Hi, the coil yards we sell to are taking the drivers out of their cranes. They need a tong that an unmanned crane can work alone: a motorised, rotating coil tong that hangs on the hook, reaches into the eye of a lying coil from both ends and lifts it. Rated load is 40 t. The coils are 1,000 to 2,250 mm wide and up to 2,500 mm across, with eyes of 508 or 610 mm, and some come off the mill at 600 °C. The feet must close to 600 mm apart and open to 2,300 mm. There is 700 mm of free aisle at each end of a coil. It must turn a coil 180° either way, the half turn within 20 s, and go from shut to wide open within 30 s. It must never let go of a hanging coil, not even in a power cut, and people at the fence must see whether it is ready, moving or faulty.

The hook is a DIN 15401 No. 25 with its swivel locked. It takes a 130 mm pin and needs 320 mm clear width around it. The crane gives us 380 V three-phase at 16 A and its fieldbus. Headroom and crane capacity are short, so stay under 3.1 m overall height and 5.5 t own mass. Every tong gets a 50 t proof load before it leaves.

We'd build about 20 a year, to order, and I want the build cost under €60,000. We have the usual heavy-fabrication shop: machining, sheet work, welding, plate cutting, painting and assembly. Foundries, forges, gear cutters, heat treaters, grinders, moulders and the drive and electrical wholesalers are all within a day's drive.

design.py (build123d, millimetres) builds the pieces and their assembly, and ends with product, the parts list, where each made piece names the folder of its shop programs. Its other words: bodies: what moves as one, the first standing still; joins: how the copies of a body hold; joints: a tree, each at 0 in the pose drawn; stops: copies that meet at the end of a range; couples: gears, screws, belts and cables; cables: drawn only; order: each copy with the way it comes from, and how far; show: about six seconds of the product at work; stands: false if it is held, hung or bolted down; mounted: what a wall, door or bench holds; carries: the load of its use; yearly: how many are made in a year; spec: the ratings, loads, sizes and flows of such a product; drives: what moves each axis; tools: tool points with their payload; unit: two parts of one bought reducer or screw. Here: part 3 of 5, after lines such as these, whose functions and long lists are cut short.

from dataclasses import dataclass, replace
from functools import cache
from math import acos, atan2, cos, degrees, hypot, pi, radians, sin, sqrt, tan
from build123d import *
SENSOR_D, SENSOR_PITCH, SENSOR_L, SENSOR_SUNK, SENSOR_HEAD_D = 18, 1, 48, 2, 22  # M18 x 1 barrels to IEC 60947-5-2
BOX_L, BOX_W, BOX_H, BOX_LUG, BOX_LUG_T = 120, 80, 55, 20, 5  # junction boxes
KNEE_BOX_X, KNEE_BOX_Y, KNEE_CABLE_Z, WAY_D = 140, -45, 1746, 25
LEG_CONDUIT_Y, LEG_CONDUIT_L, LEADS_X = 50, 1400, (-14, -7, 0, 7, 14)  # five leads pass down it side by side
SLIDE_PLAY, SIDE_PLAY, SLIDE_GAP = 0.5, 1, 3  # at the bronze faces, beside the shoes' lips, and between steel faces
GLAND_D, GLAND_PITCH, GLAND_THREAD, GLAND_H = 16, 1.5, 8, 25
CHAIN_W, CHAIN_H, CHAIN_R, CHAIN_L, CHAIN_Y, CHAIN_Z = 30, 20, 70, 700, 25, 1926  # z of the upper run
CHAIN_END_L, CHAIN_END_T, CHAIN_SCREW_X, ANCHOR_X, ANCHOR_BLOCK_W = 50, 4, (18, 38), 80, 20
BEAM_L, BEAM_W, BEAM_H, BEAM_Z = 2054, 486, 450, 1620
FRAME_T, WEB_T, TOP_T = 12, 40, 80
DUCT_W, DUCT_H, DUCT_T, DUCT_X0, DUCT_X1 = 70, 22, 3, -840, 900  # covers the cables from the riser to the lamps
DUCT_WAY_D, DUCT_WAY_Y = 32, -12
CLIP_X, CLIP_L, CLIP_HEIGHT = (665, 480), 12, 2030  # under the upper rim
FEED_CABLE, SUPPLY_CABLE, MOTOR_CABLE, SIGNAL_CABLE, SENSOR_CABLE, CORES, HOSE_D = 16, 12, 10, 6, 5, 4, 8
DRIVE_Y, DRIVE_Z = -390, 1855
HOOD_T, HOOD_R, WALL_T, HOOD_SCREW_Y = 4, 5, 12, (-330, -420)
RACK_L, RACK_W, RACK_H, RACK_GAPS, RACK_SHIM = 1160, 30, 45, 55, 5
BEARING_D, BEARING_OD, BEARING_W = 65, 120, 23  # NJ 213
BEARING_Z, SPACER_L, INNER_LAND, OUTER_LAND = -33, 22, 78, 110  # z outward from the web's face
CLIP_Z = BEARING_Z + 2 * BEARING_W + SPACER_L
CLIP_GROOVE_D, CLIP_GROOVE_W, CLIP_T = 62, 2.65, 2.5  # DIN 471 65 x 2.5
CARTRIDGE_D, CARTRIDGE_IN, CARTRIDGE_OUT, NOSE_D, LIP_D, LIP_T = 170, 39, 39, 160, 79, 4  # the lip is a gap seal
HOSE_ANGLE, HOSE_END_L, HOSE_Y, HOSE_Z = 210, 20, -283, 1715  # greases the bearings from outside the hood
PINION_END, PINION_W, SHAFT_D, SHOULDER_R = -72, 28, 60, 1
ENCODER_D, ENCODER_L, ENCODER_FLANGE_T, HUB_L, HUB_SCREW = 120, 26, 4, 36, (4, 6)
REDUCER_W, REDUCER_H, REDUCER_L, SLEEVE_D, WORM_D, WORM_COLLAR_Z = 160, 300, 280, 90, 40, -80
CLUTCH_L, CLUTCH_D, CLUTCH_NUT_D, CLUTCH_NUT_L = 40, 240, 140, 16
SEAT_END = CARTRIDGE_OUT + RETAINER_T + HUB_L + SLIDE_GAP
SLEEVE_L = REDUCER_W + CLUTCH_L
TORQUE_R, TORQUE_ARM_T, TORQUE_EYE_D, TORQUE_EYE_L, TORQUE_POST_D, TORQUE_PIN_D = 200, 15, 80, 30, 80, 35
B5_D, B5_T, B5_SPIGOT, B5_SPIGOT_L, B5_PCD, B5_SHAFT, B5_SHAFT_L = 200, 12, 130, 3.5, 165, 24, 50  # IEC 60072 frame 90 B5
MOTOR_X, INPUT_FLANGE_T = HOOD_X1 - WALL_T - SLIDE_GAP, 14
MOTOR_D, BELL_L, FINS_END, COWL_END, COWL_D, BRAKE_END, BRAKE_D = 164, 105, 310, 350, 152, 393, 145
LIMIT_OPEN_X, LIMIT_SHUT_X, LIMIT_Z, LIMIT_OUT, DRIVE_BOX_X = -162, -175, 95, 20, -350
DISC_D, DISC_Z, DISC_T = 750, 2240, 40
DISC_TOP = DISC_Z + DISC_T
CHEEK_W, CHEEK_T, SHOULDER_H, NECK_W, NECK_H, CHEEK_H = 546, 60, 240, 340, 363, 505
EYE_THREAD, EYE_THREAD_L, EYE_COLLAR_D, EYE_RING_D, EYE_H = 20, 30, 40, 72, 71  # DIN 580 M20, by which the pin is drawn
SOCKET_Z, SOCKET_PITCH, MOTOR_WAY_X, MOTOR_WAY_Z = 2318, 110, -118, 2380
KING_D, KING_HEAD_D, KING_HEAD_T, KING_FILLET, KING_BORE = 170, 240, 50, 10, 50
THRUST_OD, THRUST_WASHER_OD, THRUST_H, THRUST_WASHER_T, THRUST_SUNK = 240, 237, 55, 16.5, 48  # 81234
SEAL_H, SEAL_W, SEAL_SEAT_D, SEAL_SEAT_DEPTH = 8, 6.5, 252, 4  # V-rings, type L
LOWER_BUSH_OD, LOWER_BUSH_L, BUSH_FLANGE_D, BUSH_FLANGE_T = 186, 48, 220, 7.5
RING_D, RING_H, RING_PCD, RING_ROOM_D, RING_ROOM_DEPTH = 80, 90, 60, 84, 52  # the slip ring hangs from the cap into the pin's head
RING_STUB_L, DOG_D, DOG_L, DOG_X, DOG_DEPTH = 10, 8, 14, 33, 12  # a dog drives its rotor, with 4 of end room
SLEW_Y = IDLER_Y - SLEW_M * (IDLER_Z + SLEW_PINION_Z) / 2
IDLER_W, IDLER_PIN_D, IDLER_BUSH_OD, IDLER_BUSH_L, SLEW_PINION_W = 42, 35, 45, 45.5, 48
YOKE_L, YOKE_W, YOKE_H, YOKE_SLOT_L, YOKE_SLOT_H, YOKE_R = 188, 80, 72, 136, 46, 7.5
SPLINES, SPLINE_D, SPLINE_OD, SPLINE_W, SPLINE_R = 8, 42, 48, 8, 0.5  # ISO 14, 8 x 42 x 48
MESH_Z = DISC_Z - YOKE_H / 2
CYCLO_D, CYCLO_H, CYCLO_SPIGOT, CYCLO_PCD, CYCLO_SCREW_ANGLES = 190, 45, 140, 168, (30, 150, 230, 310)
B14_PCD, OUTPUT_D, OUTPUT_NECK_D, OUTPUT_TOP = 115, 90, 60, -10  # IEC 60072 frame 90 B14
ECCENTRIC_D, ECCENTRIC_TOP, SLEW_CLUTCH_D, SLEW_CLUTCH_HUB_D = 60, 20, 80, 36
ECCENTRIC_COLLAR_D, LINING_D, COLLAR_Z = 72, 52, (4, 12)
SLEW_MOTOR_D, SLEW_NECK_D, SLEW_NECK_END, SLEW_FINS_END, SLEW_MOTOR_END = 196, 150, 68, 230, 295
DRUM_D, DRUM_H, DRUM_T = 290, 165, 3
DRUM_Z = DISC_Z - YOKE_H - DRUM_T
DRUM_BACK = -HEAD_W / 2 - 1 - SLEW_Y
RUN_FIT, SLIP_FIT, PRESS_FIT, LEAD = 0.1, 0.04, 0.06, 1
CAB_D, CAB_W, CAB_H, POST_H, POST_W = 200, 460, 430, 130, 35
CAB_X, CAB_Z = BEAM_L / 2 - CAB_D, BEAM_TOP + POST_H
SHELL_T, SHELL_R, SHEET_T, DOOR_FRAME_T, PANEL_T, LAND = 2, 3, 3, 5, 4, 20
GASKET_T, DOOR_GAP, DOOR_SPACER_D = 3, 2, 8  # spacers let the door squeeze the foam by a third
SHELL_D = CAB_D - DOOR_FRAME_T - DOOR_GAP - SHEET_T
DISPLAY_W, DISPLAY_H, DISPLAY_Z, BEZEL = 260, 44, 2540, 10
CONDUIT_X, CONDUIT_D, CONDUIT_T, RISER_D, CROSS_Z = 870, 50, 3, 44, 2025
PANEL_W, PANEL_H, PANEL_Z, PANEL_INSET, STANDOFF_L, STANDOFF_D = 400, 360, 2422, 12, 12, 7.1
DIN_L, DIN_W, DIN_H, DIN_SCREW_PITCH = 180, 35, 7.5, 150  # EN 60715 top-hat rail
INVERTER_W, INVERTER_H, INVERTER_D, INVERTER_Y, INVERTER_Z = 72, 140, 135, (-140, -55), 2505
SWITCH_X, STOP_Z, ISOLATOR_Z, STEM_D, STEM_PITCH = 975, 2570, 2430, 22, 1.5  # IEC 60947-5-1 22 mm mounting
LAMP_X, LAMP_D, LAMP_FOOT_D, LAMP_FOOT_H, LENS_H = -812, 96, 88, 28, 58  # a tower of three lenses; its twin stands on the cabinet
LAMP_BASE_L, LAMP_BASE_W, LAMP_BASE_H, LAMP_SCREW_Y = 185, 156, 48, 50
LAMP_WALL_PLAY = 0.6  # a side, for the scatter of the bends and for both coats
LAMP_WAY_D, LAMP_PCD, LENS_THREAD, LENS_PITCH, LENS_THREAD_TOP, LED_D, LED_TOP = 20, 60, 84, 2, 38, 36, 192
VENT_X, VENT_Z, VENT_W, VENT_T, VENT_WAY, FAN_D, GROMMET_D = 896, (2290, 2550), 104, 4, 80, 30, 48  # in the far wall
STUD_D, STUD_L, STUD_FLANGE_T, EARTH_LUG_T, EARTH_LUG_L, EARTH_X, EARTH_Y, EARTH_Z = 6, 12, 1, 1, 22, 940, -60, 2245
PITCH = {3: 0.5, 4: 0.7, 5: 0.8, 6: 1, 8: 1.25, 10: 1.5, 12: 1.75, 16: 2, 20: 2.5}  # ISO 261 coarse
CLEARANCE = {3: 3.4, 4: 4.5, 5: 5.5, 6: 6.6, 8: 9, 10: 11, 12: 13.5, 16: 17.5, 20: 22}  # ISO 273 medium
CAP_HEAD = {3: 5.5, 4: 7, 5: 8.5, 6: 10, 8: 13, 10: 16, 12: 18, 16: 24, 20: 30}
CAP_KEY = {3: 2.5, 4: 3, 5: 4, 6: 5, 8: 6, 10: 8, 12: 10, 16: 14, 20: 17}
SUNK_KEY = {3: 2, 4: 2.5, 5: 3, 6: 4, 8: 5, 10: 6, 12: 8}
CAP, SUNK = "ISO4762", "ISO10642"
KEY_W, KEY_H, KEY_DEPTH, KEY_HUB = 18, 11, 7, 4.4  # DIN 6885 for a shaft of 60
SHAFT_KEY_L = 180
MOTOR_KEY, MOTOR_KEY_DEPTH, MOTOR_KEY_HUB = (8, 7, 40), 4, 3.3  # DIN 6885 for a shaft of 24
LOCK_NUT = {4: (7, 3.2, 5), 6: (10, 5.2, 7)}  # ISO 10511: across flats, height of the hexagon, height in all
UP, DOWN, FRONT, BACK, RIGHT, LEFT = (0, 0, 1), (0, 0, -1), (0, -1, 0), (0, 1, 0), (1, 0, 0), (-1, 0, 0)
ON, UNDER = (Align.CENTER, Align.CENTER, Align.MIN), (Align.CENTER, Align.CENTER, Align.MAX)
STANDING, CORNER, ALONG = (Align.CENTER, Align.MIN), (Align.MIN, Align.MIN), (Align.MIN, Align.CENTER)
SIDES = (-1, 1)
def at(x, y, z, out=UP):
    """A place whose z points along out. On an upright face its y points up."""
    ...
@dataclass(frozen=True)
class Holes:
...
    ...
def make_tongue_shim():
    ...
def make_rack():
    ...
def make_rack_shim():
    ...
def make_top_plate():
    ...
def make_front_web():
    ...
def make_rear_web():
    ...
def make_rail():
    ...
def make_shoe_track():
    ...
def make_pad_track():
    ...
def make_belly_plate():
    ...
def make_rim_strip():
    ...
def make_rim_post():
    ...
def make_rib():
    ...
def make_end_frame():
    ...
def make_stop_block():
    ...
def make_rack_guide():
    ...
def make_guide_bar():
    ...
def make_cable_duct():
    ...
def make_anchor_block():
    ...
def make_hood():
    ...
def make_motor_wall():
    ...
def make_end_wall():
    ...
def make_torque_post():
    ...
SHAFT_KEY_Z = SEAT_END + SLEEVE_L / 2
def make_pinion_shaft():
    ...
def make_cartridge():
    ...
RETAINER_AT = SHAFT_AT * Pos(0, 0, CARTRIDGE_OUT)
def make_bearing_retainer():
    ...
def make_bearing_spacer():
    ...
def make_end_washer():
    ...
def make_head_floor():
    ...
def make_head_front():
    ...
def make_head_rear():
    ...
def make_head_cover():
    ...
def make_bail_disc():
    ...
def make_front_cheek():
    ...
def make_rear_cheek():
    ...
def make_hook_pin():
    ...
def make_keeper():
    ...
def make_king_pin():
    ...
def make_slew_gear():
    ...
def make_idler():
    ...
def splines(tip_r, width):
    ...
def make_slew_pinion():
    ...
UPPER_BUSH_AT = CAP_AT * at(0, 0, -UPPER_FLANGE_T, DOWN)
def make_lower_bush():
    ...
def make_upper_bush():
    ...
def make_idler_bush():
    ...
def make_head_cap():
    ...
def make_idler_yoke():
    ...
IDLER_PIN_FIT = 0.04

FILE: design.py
IDLER_PIN_SECTION = [(0, -YOKE_H / 2), (IDLER_PIN_D - 2 * LEAD, -YOKE_H / 2), (IDLER_PIN_D + IDLER_PIN_FIT, LEAD - YOKE_H / 2),
                     (IDLER_PIN_D + IDLER_PIN_FIT, YOKE_H / 2 - LEAD), (IDLER_PIN_D - 2 * LEAD, YOKE_H / 2), (0, YOKE_H / 2)]


def make_idler_pin():
    with BuildPart() as pin:
        revolve(section(IDLER_PIN_SECTION))
    return pin.part


def drum_angle(r):
    """How far round from its front the drum's wall is r from the slew axis."""
    mid = (DRUM_D - DRUM_T) / 2
    return degrees(acos((r**2 - SLEW_Y**2 - mid**2) / (2 * -SLEW_Y * mid)))


DRUM_WRAP = degrees(acos(-DRUM_BACK / (DRUM_D / 2)))
DRUM_NOTCH, DRUM_NOTCH_Z, DRUM_NOTCH_H = drum_angle(DISC_D / 2 + SLIDE_GAP), DISC_Z - DRUM_Z - LEAD, DISC_T + 2 * LEAD


def make_drum_shell():
    def wall(z0, z1, start, end):
        radial = section([(d, z) for d, z in ((DRUM_D - 2 * DRUM_T, z0), (DRUM_D, z0), (DRUM_D, z1), (DRUM_D - 2 * DRUM_T, z1))])
        return dict(profiles=Rot(0, 0, start - 90) * radial, revolution_arc=end - start)

    with BuildPart() as shell:
        revolve(**wall(DRUM_T, DRUM_H - DRUM_T, -DRUM_WRAP, DRUM_WRAP))
        revolve(**wall(DRUM_NOTCH_Z, DRUM_NOTCH_Z + DRUM_NOTCH_H, DRUM_NOTCH, 360 - DRUM_NOTCH), mode=Mode.SUBTRACT)
    return shell.part


def drum_outline():
    with BuildSketch() as outline:
        Circle(DRUM_D / 2)
        with Locations((0, DRUM_BACK)):
            Rectangle(DRUM_D, DRUM_D, align=STANDING, mode=Mode.SUBTRACT)
    return outline.sketch

def make_drum_lid():
    with BuildPart() as lid:
        with BuildSketch():
            add(drum_outline())
            Circle(SLEW_NECK_D / 2 + LEAD, mode=Mode.SUBTRACT)
            Rectangle(SLEW_NECK_D + 2 * LEAD, DRUM_D, align=STANDING, mode=Mode.SUBTRACT)  # slides round the motor's neck
        extrude(amount=DRUM_T)
    return lid.part


def make_drum_bottom():
    with BuildPart() as bottom:
        extrude(drum_outline(), amount=DRUM_T)
        drill(on(DRUM_AT, DRUM_SCREWS.clear()))
    return bottom.part


# ================================================================ cabinet and lamp base
POST_HOLES = on(POSTS_AT[0], POST_SCREWS.tapped(slice(0, 1)))


def make_cabinet_post():
    with BuildPart() as post:
        Box(POST_W, POST_W, POST_H, align=ON)
        drill(POST_HOLES)
    return post.part


def make_conduit():
    with BuildPart() as conduit:
        Cylinder(CONDUIT_D / 2, POST_H, align=ON)
        Hole(CONDUIT_D / 2 - CONDUIT_T)
    return conduit.part


def cabinet_plan(inset=0):
    with BuildSketch() as plan:
        with Locations((inset, 0)):
            Rectangle(SHELL_D - inset, CAB_W - 2 * inset, align=ALONG)
        fillet(plan.vertices().group_by(Axis.X)[0], SHELL_R + SHELL_T - inset)
    return plan.sketch


STANDOFFS_AT = [at(CAB_X, y, z, RIGHT) for y, z in PANEL_CORNERS]
STANDOFF_HOLES = on(SHELL_AT, Holes([p * Rot(180, 0, 0) for p in STANDOFFS_AT], STANDOFF_D, SHELL_T))
SWITCH_HOLES = on(SHELL_AT, Holes([STOP_AT, ISOLATOR_AT], STEM_D + 0.5, SHELL_T))
VENT_HOLES = on(SHELL_AT, VENT_SCREWS.clear(start=VENT_T))
VENT_WAYS = [SHELL_AT.inverse() * p for p in VENTS_AT]


def make_cabinet_shell():
    with BuildPart() as shell:
        extrude(cabinet_plan(), amount=CAB_H - 2 * SHEET_T)
        extrude(cabinet_plan(SHELL_T), amount=CAB_H - 2 * SHEET_T, mode=Mode.SUBTRACT)
        with Locations(*VENT_WAYS):
            Box(VENT_WAY, VENT_WAY, SHELL_T, align=UNDER, mode=Mode.SUBTRACT)
        drill(STANDOFF_HOLES + SWITCH_HOLES + VENT_HOLES)
    return shell.part


def make_cabinet_floor():
    with BuildPart() as floor:
        extrude(cabinet_plan(), amount=SHEET_T)
        drill(on(CAB_FLOOR_AT, POST_SCREWS.clear(), Holes([RISER_TOP_AT], GROMMET_D, SHEET_T)))
    return floor.part


def make_cabinet_roof():
    with BuildPart() as roof:
        extrude(cabinet_plan(), amount=SHEET_T)
        drill(on(ROOF_AT, Holes(LAMPS_AT[1:], STEM_D + 0.5, SHEET_T), LAMP_FOOT_SCREWS.clear(NEXT_2)))
    return roof.part


def door_land():
    with BuildSketch() as land:
        Rectangle(CAB_W, CAB_H)
        RectangleRounded(CAB_W - 2 * LAND, CAB_H - 2 * LAND, 5, mode=Mode.SUBTRACT)
    return land.sketch


DOOR_FRAME_HOLES = on(DOOR_FRAME_AT, DOOR_SCREWS.tapped(through=DOOR_FRAME_T))


def make_door_frame():
    with BuildPart() as frame:
        extrude(door_land(), amount=DOOR_FRAME_T)
        drill(DOOR_FRAME_HOLES)
    return frame.part


def make_door_gasket():
    with BuildPart() as gasket:  # closed-cell EPDM, at its free thickness
        extrude(door_land(), amount=GASKET_T)
        drill(on(GASKET_AT, Holes([p * Pos(0, 0, GASKET_T) for p in DOOR_SPACERS_AT], DOOR_SPACER_D, GASKET_T)))
    return gasket.part


DOOR_HOLES = on(DOOR_AT, DOOR_SCREWS.clear(depth=SHEET_T), DISPLAY_SCREWS.tapped(through=SHEET_T))


def make_cabinet_door():
    with BuildPart() as door:
        with BuildSketch():
            Rectangle(CAB_W, CAB_H)
            with Locations((0, DISPLAY_Z - CAB_Z - CAB_H / 2)):
                Rectangle(DISPLAY_W - BEZEL + 3, DISPLAY_H + 3, mode=Mode.SUBTRACT)
        extrude(amount=SHEET_T)
        drill(DOOR_HOLES)
    return door.part


PANEL_HOLES = on(PANEL_AT, DIN_SCREWS.tapped(through=PANEL_T), INVERTER_SCREWS.tapped(through=PANEL_T))


def make_mounting_panel():
    with BuildPart() as panel:
        with BuildSketch():
            RectangleRounded(PANEL_W, PANEL_H, 5)
        extrude(amount=PANEL_T)
        drill(PANEL_HOLES + on(PANEL_AT, PANEL_SCREWS.clear()))
    return panel.part


def lamp_base_outline(inset=0, play=0):
    with BuildSketch() as outline:
        Rectangle(LAMP_BASE_W - 2 * (inset + play), LAMP_BASE_H - inset, align=STANDING)
        fillet(outline.vertices().group_by(Axis.Y)[-1], SHELL_R + SHEET_T - inset)
    return outline.sketch


LAMP_BASE_HOLES = on(LAMP_BASE_AT, LAMP_SCREWS.clear())
LAMP_HOLES = on(LAMP_BASE_AT, Holes(LAMPS_AT[:1], STEM_D + 0.5, SHEET_T), LAMP_FOOT_SCREWS.clear(FIRST_2))
LAMP_FOOT_HOLES = on(LAMPS_AT[0], LAMP_FOOT_SCREWS.tapped(FIRST_2))
LAMP_WALL_HOLES = on(LAMP_WALLS_AT[0], LAMP_SCREWS.tapped(FIRST_2))


def make_lamp_base():
    with BuildPart() as base:
        extrude(lamp_base_outline(), amount=LAMP_BASE_L)
        extrude(lamp_base_outline(SHEET_T), amount=LAMP_BASE_L, mode=Mode.SUBTRACT)
        drill(LAMP_BASE_HOLES + LAMP_HOLES)
    return base.part


def make_lamp_wall():
    with BuildPart() as wall:
        extrude(lamp_base_outline(SHEET_T, LAMP_WALL_PLAY), amount=WALL_T)
        drill(LAMP_WALL_HOLES)
    return wall.part


# ================================================================ bought: fasteners and bearings
@cache
def make_screw(kind, d, length):
    tip = min(0.6, d / 10)
    if kind == CAP:
        top, key, head = d, CAP_KEY[d], [(d, 0), (CAP_HEAD[d], 0), (CAP_HEAD[d], 0.9 * d), (CAP_HEAD[d] - 0.2 * d, d), (0, d)]
    else:
        top, key, head = 0, SUNK_KEY[d], [(d, -0.62 * d), (2.24 * d, 0), (0, 0)]
    with BuildPart() as screw:
        revolve(section([(0, -length), (d - 2 * tip, -length), (d, tip - length), *head]))
        with BuildSketch(Plane.XY.offset(top)):
            RegularPolygon(key / 2, 6, major_radius=False)
        extrude(amount=-0.45 * d, mode=Mode.SUBTRACT)
    return screw.part


def make_lock_nut(d):
    flats, hexagon, height = LOCK_NUT[d]
    with BuildPart() as nut:
        with BuildSketch():
            RegularPolygon(flats / 2, 6, major_radius=False)
        extrude(amount=hexagon)
        Cylinder(0.47 * flats, height, align=ON)
        Hole(d / 2)
    return nut.part


def make_door_spacer():
    with BuildPart() as spacer:
        Cylinder(DOOR_SPACER_D / 2, DOOR_GAP, align=ON)
        Hole(CLEARANCE[DOOR_SCREWS.d] / 2)
    return spacer.part


def make_dowel(d, length):
    with BuildPart() as dowel:
        Cylinder(d / 2, length, align=ON)
        chamfer(dowel.edges().filter_by(GeomType.CIRCLE), d / 10)
    return dowel.part


def make_key(width, height, length):
    with BuildPart() as key:  # DIN 6885 A, on the floor of its keyway
        with BuildSketch():
            SlotOverall(length, width, rotation=90)
        extrude(amount=height)
    return key.part


def make_standoff():
    with BuildPart() as standoff:
        Cylinder(STANDOFF_D / 2, STANDOFF_L, align=ON)
        Hole(PANEL_SCREWS.d / 2)
    return standoff.part


def make_circlip():
    with BuildPart() as clip:
        with BuildSketch():
            Circle(INNER_LAND / 2 - 1)
            Circle(CLIP_GROOVE_D / 2, mode=Mode.SUBTRACT)
            Rectangle(INNER_LAND, 4, align=ALONG, mode=Mode.SUBTRACT)
        extrude(amount=CLIP_T)
    return clip.part


def make_grease_nipple():
    with BuildPart() as nipple:
        revolve(section([(0, -6), (10, -6), (10, 0), (5, 0), (5, 8), (6.5, 9.5), (6.5, 11), (4, 13), (0, 13)]))
        with BuildSketch():
            RegularPolygon(5.5, 6, major_radius=False)
        extrude(amount=4)
    return nipple.part


def bearing_ring(seat, land, middle):
    edge = seat + (2 if land > seat else -2)
    return section([(seat, 1), (edge, 0), (land, 0), (land, 1), (middle, 1), (middle, 5), (middle + 8, 5), (middle + 8, BEARING_W - 5),
                    (middle, BEARING_W - 5), (middle, BEARING_W - 1), (land, BEARING_W - 1), (land, BEARING_W), (edge, BEARING_W), (seat, BEARING_W - 1)])


def make_bearing_inner():
    with BuildPart() as ring:
        revolve(bearing_ring(BEARING_D, INNER_LAND + 2, (BEARING_D + BEARING_OD) / 2 - RUN_FIT))
    return ring.part


def make_bearing_outer():
    with BuildPart() as ring:
        revolve(bearing_ring(BEARING_OD, OUTER_LAND - 2, (BEARING_D + BEARING_OD) / 2))
    return ring.part


def make_thrust_race():
    with BuildPart() as race:  # housing washer, with the cage of rollers on it
        revolve(section(sleeve(KING_D + 3, THRUST_OD, 0, THRUST_WASHER_T)))
        revolve(section(sleeve(KING_D + 6, THRUST_OD - 6, THRUST_WASHER_T, THRUST_H - THRUST_WASHER_T)))
    return race.part


def make_thrust_washer():
    with BuildPart() as washer:
        revolve(section(sleeve(KING_D, THRUST_WASHER_OD, THRUST_H - THRUST_WASHER_T, THRUST_H)))
    return washer.part


def make_v_ring(d):
    with BuildPart() as seal:  # sold under size and drawn stretched on its seat, with its lip 0.3 into the face that it wipes
        revolve(section([(d + 2 * r, z) for r, z in ((0, 0), (5, 0), (SEAL_W, 4), (1.5, 4), (SEAL_W, SEAL_H - 0.7), (SEAL_W - 0.7, SEAL_H + 0.3), (0, 4.5))]))
    return seal.part


def make_eye_bolt():
    wire = (EYE_RING_D - EYE_COLLAR_D) / 2
    with BuildPart() as bolt:
        revolve(section([(0, -EYE_THREAD_L), (EYE_THREAD, -EYE_THREAD_L), (EYE_THREAD, 0), (EYE_COLLAR_D, 0), (EYE_COLLAR_D, 6), (EYE_THREAD, 13), (0, 13)]))
        with Locations(at(0, 0, EYE_H - EYE_RING_D / 2, RIGHT)):
            Torus((EYE_RING_D - wire) / 2, wire / 2)
    return bolt.part


def make_hose_end():
    with BuildPart() as end:
        revolve(section([(0, -5), (10, -5), (10, 0), (10.5, 0), (10.5, HOSE_END_L), (0, HOSE_END_L)]))
        with BuildSketch():
            RegularPolygon(5.5, 6, major_radius=False)
        extrude(amount=6)
        Hole(2)
    return end.part


# ================================================================ bought: opening drive
def fins(core_d, tip_d, z0, z1, count):
    with BuildSketch(Plane.XY.offset(z0)) as ribs:
        Circle(core_d / 2)
        with PolarLocations(core_d / 2 - 1, count, start_angle=180 / count):
            Rectangle((tip_d - core_d) / 2 + 1, 4, align=ALONG)
    return dict(to_extrude=ribs.sketch, amount=z1 - z0)


def rotor_section(shaft_d, core_d, z0, core0, core1, z1, play=0):
    return section([(0, z0 - play), (shaft_d + play, z0 - play), (shaft_d + play, core0 - play), (core_d + play, core0 - play),
                    (core_d + play, core1 + play), (shaft_d + play, core1 + play), (shaft_d + play, z1 + play), (0, z1 + play)])


OPEN_ROTOR = (B5_SHAFT, 80, -B5_SHAFT_L, BELL_L + 20, FINS_END - 30, BRAKE_END - 10)
TERMINAL_TURN, TERMINAL_Z, TERMINAL_R = 60, 260, 108


def make_opening_motor():
    with BuildPart() as motor:
        revolve(section([(0, -B5_SPIGOT_L), (B5_SPIGOT - SLIP_FIT, -B5_SPIGOT_L), (B5_SPIGOT - SLIP_FIT, 0), (B5_D, 0), (B5_D, BELL_L - 60),
                         (B5_D - 12, BELL_L - 30), (MOTOR_D, BELL_L), (0, BELL_L)]))
        with BuildSketch(Plane.XY.offset(B5_T)):
            with PolarLocations(B5_D / 2, 4, start_angle=45):
                SlotOverall(B5_D - B5_PCD + 20, 20)  # room for the screws' heads
        extrude(amount=BELL_L, mode=Mode.SUBTRACT)
        extrude(**fins(MOTOR_D - 28, MOTOR_D, BELL_L, FINS_END, 24))
        revolve(section([(0, FINS_END), (COWL_D, FINS_END), (COWL_D, COWL_END - 4), (BRAKE_D, COWL_END), (0, COWL_END)]))
        with BuildSketch(Plane.YZ.rotated((0, 0, TERMINAL_TURN + 15)).offset(60)):
            with Locations((0, TERMINAL_Z)):
                RectangleRounded(56, 90, 8)  # terminal box
        extrude(amount=TERMINAL_R - 60)
        with BuildSketch(Plane.YZ.offset(-60)):
            with Locations((0, TERMINAL_Z)):
                RectangleRounded(50, 56, 8)  # boss of the rating plate
        extrude(amount=-26)
        revolve(rotor_section(*OPEN_ROTOR, play=2 * RUN_FIT), mode=Mode.SUBTRACT)
        drill(on(MOTOR_AT, MOTOR_SCREWS.clear(depth=B5_T)))
    return motor.part


def make_opening_brake():
    with BuildPart() as brake:
        revolve(section([(0, COWL_END), (BRAKE_D, COWL_END), (BRAKE_D, BRAKE_END - 4), (BRAKE_D - 8, BRAKE_END), (24, BRAKE_END), (24, BRAKE_END - 2), (0, BRAKE_END - 2)]))
        revolve(rotor_section(*OPEN_ROTOR, play=2 * RUN_FIT), mode=Mode.SUBTRACT)
    return brake.part


def make_opening_rotor():
    width, height, length = MOTOR_KEY
    with BuildPart() as rotor:
        revolve(rotor_section(*OPEN_ROTOR))
        extrude(key_seat(B5_SHAFT, MOTOR_KEY_DEPTH, -B5_SHAFT_L / 2, length, width), amount=height, mode=Mode.SUBTRACT)
    return rotor.part


REDUCER_HOLES = on(REDUCER_AT, MOTOR_SCREWS.tapped(through=INPUT_FLANGE_T))


def make_opening_reducer():
    back = SEAT_END + DRIVE_Y + BEAM_W / 2
    with BuildPart() as case:  # hangs on the pinion shaft
        with BuildSketch(Plane.XY.offset(back)):
            RectangleRounded(REDUCER_L, REDUCER_H, 60)
        extrude(amount=REDUCER_W)
        with BuildSketch(Plane.XY.offset(back)):
            with Locations((-TORQUE_R / 2, 0)):
                SlotCenterToCenter(TORQUE_R, TORQUE_EYE_D)  # torque arm
        extrude(amount=TORQUE_ARM_T)
        with Locations((-TORQUE_R, 0, back)):
            Cylinder(TORQUE_EYE_D / 2 - 5, TORQUE_EYE_L, align=ON)  # its eye, with a rubber bush inside
            Cylinder(TORQUE_PIN_D / 2, TORQUE_EYE_L, align=ON, mode=Mode.SUBTRACT)
            Cone(TORQUE_PIN_D / 2 + LEAD, TORQUE_PIN_D / 2, LEAD, align=ON, mode=Mode.SUBTRACT)
        with Locations(at(MOTOR_X, 0, 0, RIGHT)):
            Cylinder(B5_D / 2, INPUT_FLANGE_T, align=UNDER)
            Cylinder(B5_SPIGOT / 2, MOTOR_X - REDUCER_L / 2, align=UNDER)
            Cylinder(B5_SPIGOT / 2, B5_SPIGOT_L + LEAD / 2, align=UNDER, mode=Mode.SUBTRACT)
            Cylinder(WORM_D / 2 + RUN_FIT, MOTOR_X, align=UNDER, mode=Mode.SUBTRACT)
        with Locations(at(MOTOR_X + WORM_COLLAR_Z, 0, 0, RIGHT)):
            Cylinder(WORM_D / 2 + 10, 20 + RUN_FIT, mode=Mode.SUBTRACT)
        Hole(SLEEVE_D / 2 + RUN_FIT / 2)
        drill(REDUCER_HOLES)
    return case.part


def make_reducer_worm():
    inner, outer = SLEEVE_D / 2 + LEAD - MOTOR_X, -B5_SPIGOT_L - LEAD
    with BuildPart() as worm:
        revolve(section([(0, inner), (WORM_D, inner), (WORM_D, outer), (B5_SHAFT, outer), (B5_SHAFT, -B5_SHAFT_L - 2), (0, -B5_SHAFT_L - 2)]))
        with Locations((0, 0, WORM_COLLAR_Z)):
            Cylinder(WORM_D / 2 + 10 - RUN_FIT, 20)
        extrude(hub_keyway(B5_SHAFT, MOTOR_KEY[0], MOTOR_KEY_HUB), amount=-B5_SHAFT_L, mode=Mode.SUBTRACT)
    return worm.part


def make_reducer_sleeve():
    with BuildPart() as output:
        revolve(section(sleeve(SHAFT_D, SLEEVE_D, 0, SLEEVE_L)))
        extrude(hub_keyway(SHAFT_D, KEY_W, KEY_HUB), amount=SLEEVE_L, mode=Mode.SUBTRACT)
    return output.part


def make_slip_clutch():
    disc, nut, end = REDUCER_W + LEAD, SLEEVE_L - LEAD - CLUTCH_NUT_L, SLEEVE_L - LEAD
    with BuildPart() as clutch:  # its disc springs, and the nut that sets them
        revolve(section([(SLEEVE_D, disc), (CLUTCH_D, disc), (CLUTCH_D, nut), (CLUTCH_NUT_D, nut), (CLUTCH_NUT_D, end), (SLEEVE_D, end)]))
        with BuildSketch(Plane.XY.offset(nut)):
            with PolarLocations(CLUTCH_NUT_D / 2, 6):
                Rectangle(8, 8)  # grooves for a hook spanner
        extrude(amount=CLUTCH_NUT_L, mode=Mode.SUBTRACT)
    return clutch.part


def make_encoder():
    with BuildPart() as encoder:
        revolve(section([(INNER_LAND + 2 * RUN_FIT, 0), (NOSE_D, 0), (NOSE_D, ENCODER_FLANGE_T), (ENCODER_D, ENCODER_FLANGE_T), (ENCODER_D, ENCODER_L),
                         (INNER_LAND + 2 * RUN_FIT, ENCODER_L)]))
        drill(on(ENCODER_AT, RETAINER_SCREWS.clear(depth=ENCODER_FLANGE_T)))
    return encoder.part


HUB_HOLES = [Holes([at(0, INNER_LAND / 2, (ENCODER_L + HUB_L) / 2, BACK)], HUB_SCREW[0], 7, PITCH[HUB_SCREW[0]], 7)]


def make_set_screw():
    with BuildPart() as screw:
        Cylinder(HUB_SCREW[0] / 2, HUB_SCREW[1], align=UNDER)
        with BuildSketch():
            RegularPolygon(1, 6, major_radius=False)
        extrude(amount=-2, mode=Mode.SUBTRACT)
    return screw.part


def make_encoder_hub():
    with BuildPart() as hub:
        revolve(section(sleeve(BEARING_D, INNER_LAND, LEAD, HUB_L)))
        drill(HUB_HOLES)
    return hub.part


# ================================================================ bought: slew drive
SLEW_ROTOR = (B5_SHAFT, 90, CYCLO_H - B5_SHAFT_L, SLEW_NECK_END + 25, SLEW_FINS_END - 15, SLEW_MOTOR_END - 15)
CYCLO_HOLES = on(GEARMOTOR_AT, CYCLO_SCREWS.tapped())
SLEW_MOTOR_HOLES = on(GEARMOTOR_AT, SLEW_MOTOR_SCREWS.tapped())
OUTPUT_AT = GEARMOTOR_AT * Rot(0, 0, -90)
OUTPUT_HOLES = on(OUTPUT_AT, PINION_SCREW.tapped())


def make_slew_motor():
    with BuildPart() as motor:
        revolve(section([(0, CYCLO_H), (SLEW_NECK_D, CYCLO_H), (SLEW_NECK_D, SLEW_NECK_END), (SLEW_MOTOR_D - 16, SLEW_NECK_END + 6),
                         (SLEW_MOTOR_D - 16, SLEW_NECK_END + 14), (0, SLEW_NECK_END + 14)]))
        extrude(**fins(SLEW_MOTOR_D - 28, SLEW_MOTOR_D, SLEW_NECK_END + 14, SLEW_FINS_END, 32))
        with Locations((0, 0, SLEW_FINS_END)):
            Cylinder(SLEW_MOTOR_D / 2 - 2, SLEW_MOTOR_END - SLEW_FINS_END, align=ON)  # cowl over fan and brake
        fillet(motor.edges().group_by(Axis.Z)[-1], 14)
        with Locations((0, 0, SLEW_MOTOR_END)):
            Cylinder(SLEW_NECK_D / 2 - 5, 4, align=UNDER, mode=Mode.SUBTRACT)
        with Locations((MOTOR_WAY_X + 14, 40, MOTOR_WAY_Z - DISC_TOP)):
            Box(62, 70, 80)  # terminal box
        revolve(rotor_section(*SLEW_ROTOR, play=2 * RUN_FIT), mode=Mode.SUBTRACT)
        drill(SLEW_MOTOR_HOLES)
    return motor.part


def make_slew_rotor():
    with BuildPart() as rotor:
        revolve(rotor_section(*SLEW_ROTOR))
        extrude(key_seat(B5_SHAFT, MOTOR_KEY_DEPTH, CYCLO_H - B5_SHAFT_L / 2, MOTOR_KEY[2], MOTOR_KEY[0]), amount=MOTOR_KEY[1], mode=Mode.SUBTRACT)
    return rotor.part


CLUTCH_BOTTOM = CYCLO_H - B5_SHAFT_L - LEAD


def make_slew_clutch():
    with BuildPart() as clutch:  # a hub on the motor's shaft, whose disc springs squeeze its friction flange in the eccentric
        revolve(section([(B5_SHAFT, CLUTCH_BOTTOM), (SLEW_CLUTCH_HUB_D, CLUTCH_BOTTOM), (SLEW_CLUTCH_HUB_D, ECCENTRIC_TOP), (SLEW_CLUTCH_D, ECCENTRIC_TOP),
                         (SLEW_CLUTCH_D, CYCLO_H - LEAD), (B5_SHAFT, CYCLO_H - LEAD)]))
        revolve(groove(SLEW_CLUTCH_HUB_D, LINING_D, *COLLAR_Z))
        extrude(Pos(0, 0, CLUTCH_BOTTOM) * hub_keyway(B5_SHAFT, MOTOR_KEY[0], MOTOR_KEY_HUB), amount=B5_SHAFT_L, mode=Mode.SUBTRACT)
    return clutch.part


def make_slew_eccentric():
    with BuildPart() as shaft:
        revolve(section([(0, OUTPUT_TOP + RUN_FIT), (ECCENTRIC_D, OUTPUT_TOP + RUN_FIT), (ECCENTRIC_D, ECCENTRIC_TOP), (SLEW_CLUTCH_HUB_D, ECCENTRIC_TOP),
                         (SLEW_CLUTCH_HUB_D, CLUTCH_BOTTOM), (0, CLUTCH_BOTTOM)]))
        revolve(groove(ECCENTRIC_D, ECCENTRIC_COLLAR_D, *COLLAR_Z))
        revolve(groove(SLEW_CLUTCH_HUB_D, LINING_D, *COLLAR_Z), mode=Mode.SUBTRACT)
    return shaft.part


def make_slew_reducer():
    with BuildPart() as case:
        play, low = 2 * RUN_FIT, 2 - DISC_T
        revolve(section([(OUTPUT_NECK_D + play, low), (CYCLO_SPIGOT - RUN_FIT, low), (CYCLO_SPIGOT - RUN_FIT, 0), (CYCLO_D, 0), (CYCLO_D, CYCLO_H),
                         (SLEW_CLUTCH_D + 2 * LEAD, CYCLO_H), (SLEW_CLUTCH_D + 2 * LEAD, ECCENTRIC_TOP - LEAD), (ECCENTRIC_D + play, ECCENTRIC_TOP - LEAD),
                         (ECCENTRIC_D + play, OUTPUT_TOP + play), (OUTPUT_D + play, OUTPUT_TOP + play), (OUTPUT_D + play, low + 6 - play),
                         (OUTPUT_NECK_D + play, low + 6 - play)]))
        revolve(groove(ECCENTRIC_D, ECCENTRIC_COLLAR_D + play, COLLAR_Z[0] - RUN_FIT, COLLAR_Z[1] + RUN_FIT), mode=Mode.SUBTRACT)
        drill(CYCLO_HOLES + on(GEARMOTOR_AT, SLEW_MOTOR_SCREWS.clear()))
    return case.part


def make_slew_output():
    middle = MESH_Z - DISC_TOP
    shoulder, end = middle + SLEW_PINION_W / 2, middle - SLEW_PINION_W / 2 + LEAD
    with BuildPart() as output:
        revolve(section([(0, end), (SPLINE_D, end), (SPLINE_D, shoulder), (OUTPUT_NECK_D, shoulder), (OUTPUT_NECK_D, 8 - DISC_T),
                         (OUTPUT_D, 8 - DISC_T), (OUTPUT_D, OUTPUT_TOP), (0, OUTPUT_TOP)]))
        extrude(Pos(0, 0, end) * splines(SPLINE_OD / 2 - LEAD / 2, SPLINE_W - SLIP_FIT), amount=shoulder - end)
        drill(OUTPUT_HOLES)
    return output.part


RING_ROTOR = (RING_D / 2, RING_PCD, -RING_STUB_L, RING_STUB_L, RING_H - 30, RING_H - 20)
RING_HOLES = on(RING_AT, RING_SCREWS.tapped())


def make_slip_ring():
    with BuildPart() as ring:  # carries its rotor in bearings of its own
        Cylinder(RING_D / 2, RING_H, align=ON)
        revolve(rotor_section(*RING_ROTOR, play=RUN_FIT), mode=Mode.SUBTRACT)
        drill(RING_HOLES)
    return ring.part


def make_slip_ring_rotor():
    with BuildPart() as rotor:
        revolve(rotor_section(*RING_ROTOR))
        with Locations((0, 0, -RING_STUB_L)):
            Cylinder(DOG_X + DOG_D / 2 + LEAD, RING_STUB_L - 2 * LEAD, align=ON)
        with Locations((DOG_X, 0, -RING_STUB_L)):
            Cylinder(DOG_D / 2, DOG_L, align=UNDER)
    return rotor.part


# ================================================================ bought: electrics
def make_sensor():
    neck, end = -SENSOR_SUNK - (SENSOR_HEAD_D - SENSOR_D) / 2, -SENSOR_SUNK - SENSOR_L
    with BuildPart() as sensor:  # seats in a countersink, safe under the face
        revolve(section([(0, end), (SENSOR_D, end), (SENSOR_D, neck), (SENSOR_HEAD_D, -SENSOR_SUNK), (0, -SENSOR_SUNK)]))
        with Locations(*[(s * (SENSOR_D / 2 - 2), 0, -SENSOR_SUNK) for s in SIDES]):
            Cylinder(1.25, 3, align=UNDER, mode=Mode.SUBTRACT)  # for a pin spanner
    return sensor.part


def make_limit_switch():
    with BuildPart() as switch:  # threaded to its face, which lies flush with the web's and looks at the rack across 3
        revolve(section([(0, -WEB_T), (SENSOR_D, -WEB_T), (SENSOR_D, LIMIT_OUT), (0, LIMIT_OUT)]))
        with BuildSketch():
            RegularPolygon(12, 6, major_radius=False)
        extrude(amount=6)
    return switch.part


def make_cable_gland():
    with BuildPart() as gland:
        revolve(section([(0, -GLAND_THREAD), (GLAND_D, -GLAND_THREAD), (GLAND_D, 0), (15.2, 0), (15.2, 5.5), (21.2, 5.5), (21.2, 19), (15.2, GLAND_H), (0, GLAND_H)]))
        with BuildSketch():
            RegularPolygon(9.5, 6, major_radius=False)
        extrude(amount=3.5)
        Hole(4)
    return gland.part


def make_earth_stud():
    with BuildPart() as stud:
        Cylinder(STUD_D / 2 + 2, STUD_FLANGE_T, align=ON)
        Cylinder(STUD_D / 2, STUD_FLANGE_T + STUD_L, align=ON)
    return stud.part


def make_earth_lug():
    with BuildPart() as lug:
        with BuildSketch():
            Circle(STUD_D)
            Rectangle(EARTH_LUG_L, STUD_D, align=ALONG)
            Circle(CLEARANCE[STUD_D] / 2, mode=Mode.SUBTRACT)
        extrude(amount=EARTH_LUG_T)
        with Locations(at(EARTH_LUG_L, 0, 3, RIGHT)):
            Cylinder(2.5, EARTH_LUG_L / 2, align=UNDER)
    return lug.part


def make_grommet(hole, bore, length):
    with BuildPart() as grommet:
        revolve(section([(bore, -length), (hole, -length), (hole, 0), (hole + 8, 0), (hole + 8, 3), (bore, 3)]))
    return grommet.part


def make_cable_entry(hole, length, cables):
    with BuildPart() as entry:  # split, so that leads pass with their plugs on; it grips each of them
        revolve(section([(0, -length), (hole, -length), (hole, 0), (hole + 8, 0), (hole + 8, 3), (0, 3)]))
        for d, x, y in cables:
            with Locations((x, y)):
                Hole(d / 2)
    return entry.part


def make_chain_end():
    with BuildPart() as end:
        Box(CHAIN_END_L, CHAIN_W, CHAIN_H, align=(Align.MIN, Align.CENTER, Align.MIN))
        with Locations((2 * CHAIN_END_T, 0, CHAIN_END_T)):
            Box(CHAIN_END_L, CHAIN_W - 2 * CHAIN_END_T, CHAIN_H, align=(Align.MIN, Align.CENTER, Align.MIN), mode=Mode.SUBTRACT)
        drill([Holes([at(0, 0, CHAIN_H / 2, LEFT)], SIGNAL_CABLE, 2 * CHAIN_END_T)])  # grips the cable
        drill(on(DRIVER_AT, DRIVER_SCREWS.clear()))
    return end.part


def make_cable_clip():
    with BuildPart() as clip:
        with BuildSketch(Plane.YZ):
            Polygon((-22, 0), (-8, 0), (-8, 22), (14, 22), (14, 25), (-11, 25), (-11, 3), (-22, 3), align=None)
        extrude(amount=CLIP_L / 2, both=True)
        drill(on(CLIPS_AT[0], CLIP_SCREWS.clear(slice(0, 1))))
    return clip.part


def make_vent(depth):
    """A louvred front with a collar that passes the wall."""
    with BuildPart() as vent:
        with BuildSketch():
            RectangleRounded(VENT_W, VENT_W, 6)
            with GridLocations(0, 10, 1, 7):
                Rectangle(VENT_WAY - 10, 6, mode=Mode.SUBTRACT)
        extrude(amount=VENT_T)
        with BuildSketch():
            Rectangle(VENT_WAY - 1, VENT_WAY - 1)
            Rectangle(VENT_WAY - 7, VENT_WAY - 7, mode=Mode.SUBTRACT)
        extrude(amount=-depth)
        drill(on(VENTS_AT[0], VENT_SCREWS.clear(slice(0, 4), depth=VENT_T)))
    return vent.part


def make_cabinet_fan():
    way = VENT_WAY - 7
    with BuildPart() as fan:  # sits in the collar of the inlet filter
        with BuildSketch(Plane.XY.offset(-FAN_D)):
            Rectangle(way, way)
            Circle(way / 2 - 2, mode=Mode.SUBTRACT)
            Circle(14)
            with PolarLocations(0, 5):
                Rectangle(way / 2 - 1, 4, align=ALONG)
        extrude(amount=20)
    return fan.part


def lugged_box(length, width, height, pitch, d):
    """A housing with a screw lug at each end."""
    with BuildPart() as box:
        with BuildSketch():
            RectangleRounded(length, width, 6)
        extrude(amount=height)
        with BuildSketch():
            SlotCenterToCenter(pitch, BOX_LUG)
            with GridLocations(pitch, 0, 2, 1):
                Circle(CLEARANCE[d] / 2, mode=Mode.SUBTRACT)
        extrude(amount=BOX_LUG_T)
    return box.part


def make_junction_box():
    return lugged_box(BOX_L, BOX_W, BOX_H, BOX_L + BOX_LUG, KNEE_BOX_SCREWS.d)


def make_power_socket():
    with BuildPart() as socket:  # size 16 B housing
        add(lugged_box(SOCKET_PITCH - BOX_LUG, 44, 56, SOCKET_PITCH, SOCKET_SCREWS.d))
        with Locations((0, 0, 56)):
            Box(78, 34, 14, align=UNDER, mode=Mode.SUBTRACT)
    return socket.part

def make_inverter():
    with BuildPart() as inverter:
        add(lugged_box(INVERTER_H, INVERTER_W, INVERTER_D, INVERTER_H + BOX_LUG, INVERTER_SCREWS.d))
        with BuildSketch(Plane.YZ):
            with Locations((0, 8)):
                with GridLocations(8, 0, 8, 1):
                    Rectangle(5, 40, align=STANDING)  # the heat sink's channels stand upright
        extrude(amount=INVERTER_H / 2, both=True, mode=Mode.SUBTRACT)
    return inverter.part


def make_din_rail():
    with BuildPart() as rail:
        with BuildSketch(Plane.YZ):
            Polygon((0, 0), (13.5, 0), (13.5, DIN_H - 1), (DIN_W / 2, DIN_H - 1), (DIN_W / 2, DIN_H), (12.5, DIN_H), (12.5, 1), (0, 1), align=None)
            mirror(about=Plane.YZ)
        extrude(amount=DIN_L / 2, both=True)
        drill(on(DIN_RAILS_AT[0], DIN_SCREWS.clear(FIRST_2)))
    return rail.part


def make_rail_device(width, height, depth):
    with BuildPart() as device:  # its foot snaps behind the rail's flanges
        with BuildSketch(Plane.YZ):
            Polygon((0, DIN_H), (DIN_W / 2, DIN_H), (DIN_W / 2, DIN_H - 1), (DIN_W / 2 - 0.6, DIN_H - 1), (DIN_W / 2, DIN_H - 3), (DIN_W / 2 + 1.5, DIN_H - 3),
                    (DIN_W / 2 + 1.5, DIN_H + 10), (DIN_W / 2 + 3, DIN_H + 10), (DIN_W / 2 + 3, DIN_H), (height / 2, DIN_H), (height / 2, depth - 15),
                    (22.5, depth - 15), (22.5, depth), (0, depth), align=None)
            mirror(about=Plane.YZ)
        extrude(amount=width / 2, both=True)
    return device.part


def rail_devices(name):
    device = make_rail_device(*SWITCHGEAR[name][0][2:])
    return [DIN_RAILS_AT[rail] * Pos(x, 0, 0) * device for rail, x, *_ in SWITCHGEAR[name]]


def make_display():
    with BuildPart() as display:
        with BuildSketch():
            RectangleRounded(DISPLAY_W + 2 * BEZEL, DISPLAY_H + 2 * BEZEL, BEZEL)
        extrude(amount=SHEET_T)
        Box(DISPLAY_W - BEZEL + 2, DISPLAY_H + 2, 30, align=UNDER)
        with Locations((0, 0, SHEET_T)):
            Box(DISPLAY_W - BEZEL - 4, DISPLAY_H - 4, 1, align=UNDER, mode=Mode.SUBTRACT)
        Box(DISPLAY_W - BEZEL, DISPLAY_H, SHEET_T - 1, align=ON, mode=Mode.SUBTRACT)
        drill(on(DISPLAY_AT, DISPLAY_SCREWS.clear()))
    return display.part


def make_display_screen():
    with BuildPart() as screen:
        Box(DISPLAY_W - BEZEL, DISPLAY_H, SHEET_T - 1, align=ON)
    return screen.part


STEM_L = 16


def make_stop_button():
    with BuildPart() as button:
        revolve(section([(0, -STEM_L), (STEM_D, -STEM_L), (STEM_D, 0), (30, 0), (30, 16), (40, 16), (40, 26), (30, 32), (0, 32)]))
    return button.part


def make_isolator_handle():
    with BuildPart() as handle:
        revolve(section([(0, -STEM_L), (STEM_D, -STEM_L), (STEM_D, 0), (54, 0), (54, 12), (0, 12)]))
        Box(12, 50, 30, align=ON)
    return handle.part


def make_switch_block(size):
    with BuildPart() as block:  # screws onto the stem behind the wall
        with Locations((0, 0, -SHELL_T)):
            Box(size, size, 40, align=UNDER)
            Cylinder(STEM_D / 2, STEM_L, align=UNDER, mode=Mode.SUBTRACT)
    return block.part


def make_lamp_foot():
    with BuildPart() as foot:
        revolve(section([(0, -STEM_L), (STEM_D, -STEM_L), (STEM_D, 0), (LAMP_FOOT_D, 0), (LAMP_FOOT_D, LAMP_FOOT_H),
                         (LENS_THREAD, LAMP_FOOT_H), (LENS_THREAD, LENS_THREAD_TOP), (LED_D, LENS_THREAD_TOP), (LED_D, LED_TOP), (0, LED_TOP)]))
        drill(LAMP_FOOT_HOLES)
    return foot.part


def make_lamp_lens(tier):
    with BuildPart() as lens:  # the top one, tier 2, is closed
        with Locations((0, 0, LAMP_FOOT_H + tier * LENS_H)):
            Cylinder(LAMP_D / 2, LENS_H, align=ON)
        if tier == 2:
            fillet(lens.edges().group_by(Axis.Z)[-1], 16)
        with Locations((0, 0, LAMP_FOOT_H)):
            Cylinder(LENS_THREAD / 2, LED_TOP + 3 - LAMP_FOOT_H, align=ON, mode=Mode.SUBTRACT)
    return lens.part


def placed(piece, *places):
    return [place * piece for place in places]


def on_legs(piece, *places):
    return [leg * place * piece for leg in LEGS for place in places]


def keyed(place, shaft_d, depth, z):
    """Where a key lies in a keyway on +x of the shaft at place."""
    return place * at(shaft_d / 2 - depth, 0, z, RIGHT)


if __name__ == "__main__":
    assembly = Compound(children=[
        FLOOR_AT * make_head_floor(),  # Head floor-1
        HEAD_FRONT_AT * make_head_front(),  # Head front-1
        HEAD_REAR_AT * make_head_rear(),  # Head rear-1
        DISC_AT * make_bail_disc(),  # Bail disc-1
        FRONT_CHEEK_AT * make_front_cheek(),  # Front cheek-1
        REAR_CHEEK_AT * make_rear_cheek(),  # Rear cheek-1
        *placed(make_head_cover(), *HEAD_COVERS_AT),  # Head cover
        *HEAD_COVER_SCREWS.copies(),  # Head cover screw
        HOOK_PIN_AT * make_hook_pin(),  # Hook pin-1
        EYE_BOLT_AT * make_eye_bolt(),  # Eye bolt-1
        KEEPER_AT * make_keeper(),  # Keeper-1
        *KEEPER_SCREWS.copies(),  # Keeper screw
        SOCKET_AT * make_power_socket(),  # Power socket-1
        *SOCKET_SCREWS.copies(),  # Socket screw
        LOWER_BUSH_AT * make_lower_bush(),  # Lower bush-1
        BUSH_SEAL_AT * make_v_ring(BUSH_FLANGE_D),  # Bush seal-1
        THRUST_AT * make_thrust_race(),  # Thrust race-1
        THRUST_AT * make_thrust_washer(),  # Thrust washer-1
        THRUST_SEAL_AT * make_v_ring(THRUST_WASHER_OD),  # Thrust seal-1
        CAP_AT * make_head_cap(),  # Head cap-1
        CAP_WAYS_AT[0] * make_grommet(WAY_D, FEED_CABLE, 12),  # Feed grommet-1
        CAP_WAYS_AT[1] * make_grommet(WAY_D, MOTOR_CABLE, 12),  # Cap grommet-1
        UPPER_BUSH_AT * make_upper_bush(),  # Upper bush-1
        *CAP_SCREWS.copies(),  # Cap screw
        RING_AT * make_slip_ring(),  # Slip ring-1
        RING_AT * make_slip_ring_rotor(),  # Slip ring rotor-1
        *RING_SCREWS.copies(),  # Slip ring screw
        YOKE_AT * make_idler_yoke(),  # Idler yoke-1
        YOKE_AT * make_idler_pin(),  # Idler pin-1
        IDLER_AT * make_idler(),  # Idler-1
        IDLER_AT * make_idler_bush(),  # Idler bush-1
        *YOKE_SCREWS.copies(),  # Yoke screw
        *placed(make_dowel(DOWEL_D, DOWEL_L), *[p * Pos(0, 0, DISC_T - DOWEL_L) for p in YOKE_DOWELS_AT]),  # Yoke dowel
        GEARMOTOR_AT * make_slew_motor(),  # Slew motor-1
        GEARMOTOR_AT * make_slew_rotor(),  # Slew rotor-1
        GEARMOTOR_AT * make_slew_reducer(),  # Slew reducer-1
        OUTPUT_AT * make_slew_output(),  # Slew output-1
        GEARMOTOR_AT * make_slew_eccentric(),  # Slew eccentric-1
        GEARMOTOR_AT * make_slew_clutch(),  # Slew clutch-1
        *SLEW_MOTOR_SCREWS.copies(),  # Slew motor screw
        *CYCLO_SCREWS.copies(),  # Gearmotor screw
        SLEW_PINION_AT * make_slew_pinion(),  # Slew pinion-1
        *placed(make_end_washer(), PINION_WASHER_AT, SLEEVE_AT * Pos(0, 0, SLEEVE_L), TORQUE_WASHER_AT),  # End washer
        *PINION_SCREW.copies(),  # End screw
        *SHAFT_SCREW.copies(),  # End screw
        DRUM_AT * make_drum_shell(),  # Drum shell-1
        DRUM_AT * make_drum_bottom(),  # Drum bottom-1
        DRUM_AT * Pos(0, 0, DRUM_H - DRUM_T) * make_drum_lid(),  # Drum lid-1
        *DRUM_SCREWS.copies(),  # Drum screw
        *placed(make_grease_nipple(), *HEAD_NIPPLES_AT, CAP_NIPPLE_AT, *RAIL_NIPPLES_AT, *BELLY_NIPPLES_AT, WALL_NIPPLE_AT),  # Grease nipple
        *placed(make_hose_end(), *HOSE_ENDS_AT),  # Hose end
        KING_AT * make_king_pin(),  # King pin-1
        *KING_SCREWS.copies(),  # King pin screw
        *placed(make_dowel(KING_DOWEL_D, KING_DOWEL_L), *[p * Pos(0, 0, -KING_DOWEL_IN) for p in KING_DOWELS_AT]),  # King pin dowel
        GEAR_AT * make_slew_gear(),  # Slew gear-1
        *GEAR_SCREWS.copies(),  # Gear screw
        TOP_PLATE_AT * make_top_plate(),  # Top plate-1
        FRONT_WEB_AT * make_front_web(),  # Front web-1
        REAR_WEB_AT * make_rear_web(),  # Rear web-1
        *placed(make_rail(), *RAILS_AT),  # Rail
        *placed(make_shoe_track(), *TRACKS_AT),  # Shoe track
        *TRACK_SCREWS.copies(),  # Track screw
        *placed(make_pad_track(), *PAD_TRACKS_AT),  # Pad track
        *PAD_TRACK_SCREWS.copies(),  # Pad track screw
        BELLY_AT * make_belly_plate(),  # Belly plate-1
        *BELLY_SCREWS.copies(),  # Belly screw
        *placed(make_rim_strip(), *RIM_STRIPS_AT),  # Rim strip
        *placed(make_rim_post(), *RIM_POSTS_AT),  # Rim post
        RIB_AT * make_rib(),  # Rib-1
        DUCT_AT * make_cable_duct(),  # Cable duct-1
        DUCT_WAY_AT * make_grommet(DUCT_WAY_D, DUCT_WAY_D - 4, DUCT_T),  # Duct grommet-1
        *placed(make_anchor_block(), *ANCHORS_AT),  # Anchor block
        *placed(make_chain_end(), *ANCHORS_AT),  # Chain anchor
        *ANCHOR_SCREWS.copies(),  # Anchor screw
        *placed(make_guide_bar(), *BARS_AT),  # Guide bar
        *BAR_SCREWS.copies(),  # Guide bar screw
        *placed(make_end_frame(), *FRAMES_AT),  # End frame
        *FRAME_SCREWS.copies(),  # Frame screw
        *placed(make_stop_block(), *STOPS_AT),  # Stop block
        *STOP_SCREWS.copies(),  # Stop screw
        *placed(make_rack_guide(), *GUIDES_AT),  # Rack guide
        *GUIDE_SCREWS.copies(),  # Guide screw
        MOTOR_WALL_AT * make_motor_wall(),  # Motor wall-1
        END_WALL_AT * make_end_wall(),  # End wall-1
        HOOD_AT * make_hood(),  # Hood-1
        *HOOD_SCREWS.copies(),  # Hood screw
        SHAFT_AT * make_cartridge(),  # Cartridge-1
        *CARTRIDGE_SCREWS.copies(),  # Cartridge screw
        PINION_AT * make_pinion_shaft(),  # Pinion shaft-1
        *placed(make_bearing_inner(), *[SHAFT_AT * Pos(0, 0, z) for z in BEARINGS_Z]),  # Bearing inner
        *placed(make_bearing_outer(), *[SHAFT_AT * Pos(0, 0, z) for z in BEARINGS_Z]),  # Bearing outer
        SHAFT_AT * Pos(0, 0, BEARING_Z + BEARING_W) * make_bearing_spacer(),  # Bearing spacer-1
        SHAFT_AT * Pos(0, 0, CLIP_Z) * make_circlip(),  # Circlip-1
        RETAINER_AT * make_bearing_retainer(),  # Bearing retainer-1
        ENCODER_AT * make_encoder(),  # Encoder-1
        ENCODER_AT * make_encoder_hub(),  # Encoder hub-1
        ENCODER_AT * at(0, (BEARING_D - SLIP_FIT) / 2 + HUB_SCREW[1], (ENCODER_L + HUB_L) / 2, BACK) * make_set_screw(),  # Hub screw-1
        *RETAINER_SCREWS.copies(),  # Retainer screw
        REDUCER_AT * make_opening_reducer(),  # Opening reducer-1
        MOTOR_AT * make_reducer_worm(),  # Reducer worm-1
        SLEEVE_AT * make_reducer_sleeve(),  # Reducer sleeve-1
        SLEEVE_AT * make_slip_clutch(),  # Slip clutch-1
        keyed(PINION_AT, SHAFT_D, KEY_DEPTH, SHAFT_KEY_Z) * make_key(KEY_W, KEY_H, SHAFT_KEY_L),  # Shaft key-1
        TORQUE_POST_AT * make_torque_post(),  # Torque post-1
        *TORQUE_SCREW.copies(),  # Torque screw
        MOTOR_AT * make_opening_motor(),  # Opening motor-1
        MOTOR_AT * make_opening_brake(),  # Opening brake-1
        MOTOR_AT * make_opening_rotor(),  # Opening rotor-1
        keyed(MOTOR_AT, B5_SHAFT, MOTOR_KEY_DEPTH, -B5_SHAFT_L / 2) * make_key(*MOTOR_KEY),  # Motor key-1
        keyed(GEARMOTOR_AT, B5_SHAFT, MOTOR_KEY_DEPTH, CYCLO_H - B5_SHAFT_L / 2) * make_key(*MOTOR_KEY),  # Motor key-2
        *MOTOR_SCREWS.copies(),  # Motor screw
        *placed(make_limit_switch(), *LIMITS_AT),  # Limit switch
        *placed(make_cable_clip(), *CLIPS_AT),  # Cable clip
        *CLIP_SCREWS.copies(),  # Clip screw
        MOTOR_WAY_AT * Pos(0, 0, -CHEEK_T) * Rot(180, 0, 0) * make_grommet(WAY_D, MOTOR_CABLE, 12),  # Cheek grommet-1
        WEB_WAY_AT * make_grommet(WAY_D, WAY_D - 5, 12),  # Web grommet-1
        *on_legs(make_chain_tube(), CHAIN_TUBE_AT),  # Chain tube
        *on_legs(make_chain_end(), DRIVER_AT),  # Chain driver
        *DRIVER_SCREWS.copies(*LEGS),  # Driver screw
        *on_legs(make_cable_gland(), ARM_GLAND_AT),  # Arm gland
        *on_legs(make_cable_entry(RISER_D, 12, [(SENSOR_CABLE, x, 0) for x in LEADS_X]), SHELF_WAY_AT),  # Shelf grommet
        *on_legs(make_junction_box(), KNEE_BOX_AT),  # Knee box
        *KNEE_BOX_SCREWS.copies(*LEGS),  # Knee box screw
        DRIVE_BOX_AT * make_junction_box(),  # Drive box-1
        *DRIVE_BOX_SCREWS.copies(),  # Drive box screw
        *on_legs(make_leg_side(), *LEG_SIDES_AT),  # Leg side
        *on_legs(make_leg_face(), LEG_FACE_AT),  # Leg face
        *on_legs(make_leg_web(), LEG_WEB_AT),  # Leg web
        *on_legs(make_shelf(), SHELF_AT),  # Shelf
        *on_legs(make_heel(), HEEL_AT),  # Heel
        *on_legs(make_tread(), TREAD_AT),  # Tread
        *on_legs(make_toe(), TOE_AT),  # Toe
        *on_legs(make_leg_conduit(), LEG_CONDUIT_AT),  # Leg conduit
        *on_legs(make_sole_ledge(), *LEDGES_AT),  # Sole ledge
        *on_legs(make_sole(), SOLE_AT),  # Sole
        *SOLE_SCREWS.copies(*LEGS),  # Sole screw
        *on_legs(make_thin_arm_side(), THIN_SIDE_AT),  # Thin arm side
        *on_legs(make_thick_arm_side(), THICK_SIDE_AT),  # Thick arm side
        *on_legs(make_tongue(), TONGUE_AT),  # Tongue
        *on_legs(make_root_plate(), ROOT_AT),  # Root plate
        *on_legs(make_diaphragm(), DIAPHRAGM_AT),  # Diaphragm
        *on_legs(make_arm_cover(), ARM_COVER_AT),  # Arm cover
        *on_legs(make_lug(), *LUGS_AT),  # Lug
        *on_legs(make_shoe(), *SHOES_AT),  # Shoe
        *on_legs(make_shoe_shim(), *[p * BEHIND_SHOE for p in SHOES_AT]),  # Shoe shim
        *SHOE_SCREWS.copies(*LEGS),  # Shoe screw
        *on_legs(make_top_pad(), *PADS_AT),  # Top pad
        *on_legs(make_pad_shim(), *[p * UNDER_PAD for p in PADS_AT]),  # Pad shim
        *PAD_SCREWS.copies(*LEGS),  # Pad screw
        *on_legs(make_tongue_pad(), TONGUE_PAD_AT),  # Tongue pad
        *on_legs(make_tongue_shim(), TONGUE_PAD_AT * UNDER_PAD, NOSE_SHOE_AT * UNDER_PAD),  # Tongue shim
        *TONGUE_SCREWS.copies(*LEGS),  # Tongue screw
        *on_legs(make_grease_nipple(), TONGUE_NIPPLE_AT),  # Tongue nipple
        *on_legs(make_nose_shoe(), NOSE_SHOE_AT),  # Nose shoe
        *NOSE_SCREWS.copies(*LEGS),  # Nose screw
        *placed(make_rack(), *RACKS_AT),  # Rack
        *placed(make_rack_shim(), *[p * Pos(0, 0, -RACK_SHIM) for p in RACKS_AT]),  # Rack shim
        *RACK_SCREWS.copies(),  # Rack screw
        *placed(make_dowel(RACK_DOWEL_D, RACK_DOWEL_L), *[p * Pos(0, 0, -RACK_DOWEL_L) for p in RACK_DOWELS_AT]),  # Rack dowel
        *on_legs(make_sensor(), EYE_SENSOR_AT),  # Eye sensor
        *on_legs(make_sensor(), COIL_SENSOR_AT),  # Coil sensor
        *on_legs(make_sensor(), LOAD_SENSOR_AT),  # Load sensor
        *on_legs(make_sensor(), *DOWN_SENSORS_AT),  # Down sensor
        *placed(make_cabinet_post(), *POSTS_AT),  # Cabinet post
        CONDUIT_AT * make_conduit(),  # Conduit-1
        CAB_FLOOR_AT * make_cabinet_floor(),  # Cabinet floor-1
        SHELL_AT * make_cabinet_shell(),  # Cabinet shell-1
        ROOF_AT * make_cabinet_roof(),  # Cabinet roof-1
        DOOR_FRAME_AT * make_door_frame(),  # Door frame-1
        GASKET_AT * make_door_gasket(),  # Door gasket-1
        DOOR_AT * make_cabinet_door(),  # Cabinet door-1
        *POST_SCREWS.copies(),  # Post screw

        *placed(make_door_spacer(), *DOOR_SPACERS_AT),  # Door spacer
        *DOOR_SCREWS.copies(),  # Door screw
        DISPLAY_AT * make_display(),  # Display-1
        DISPLAY_AT * make_display_screen(),  # Display screen-1
        *DISPLAY_SCREWS.copies(),  # Display screw
        *placed(make_standoff(), *STANDOFFS_AT),  # Standoff
        PANEL_AT * make_mounting_panel(),  # Mounting panel-1
        *PANEL_SCREWS.copies(),  # Panel screw
        *placed(make_din_rail(), *DIN_RAILS_AT),  # DIN rail
        *DIN_SCREWS.copies(),  # DIN rail screw
        *placed(make_inverter(), *[p * Rot(0, 0, 90) for p in INVERTERS_AT]),  # Inverter
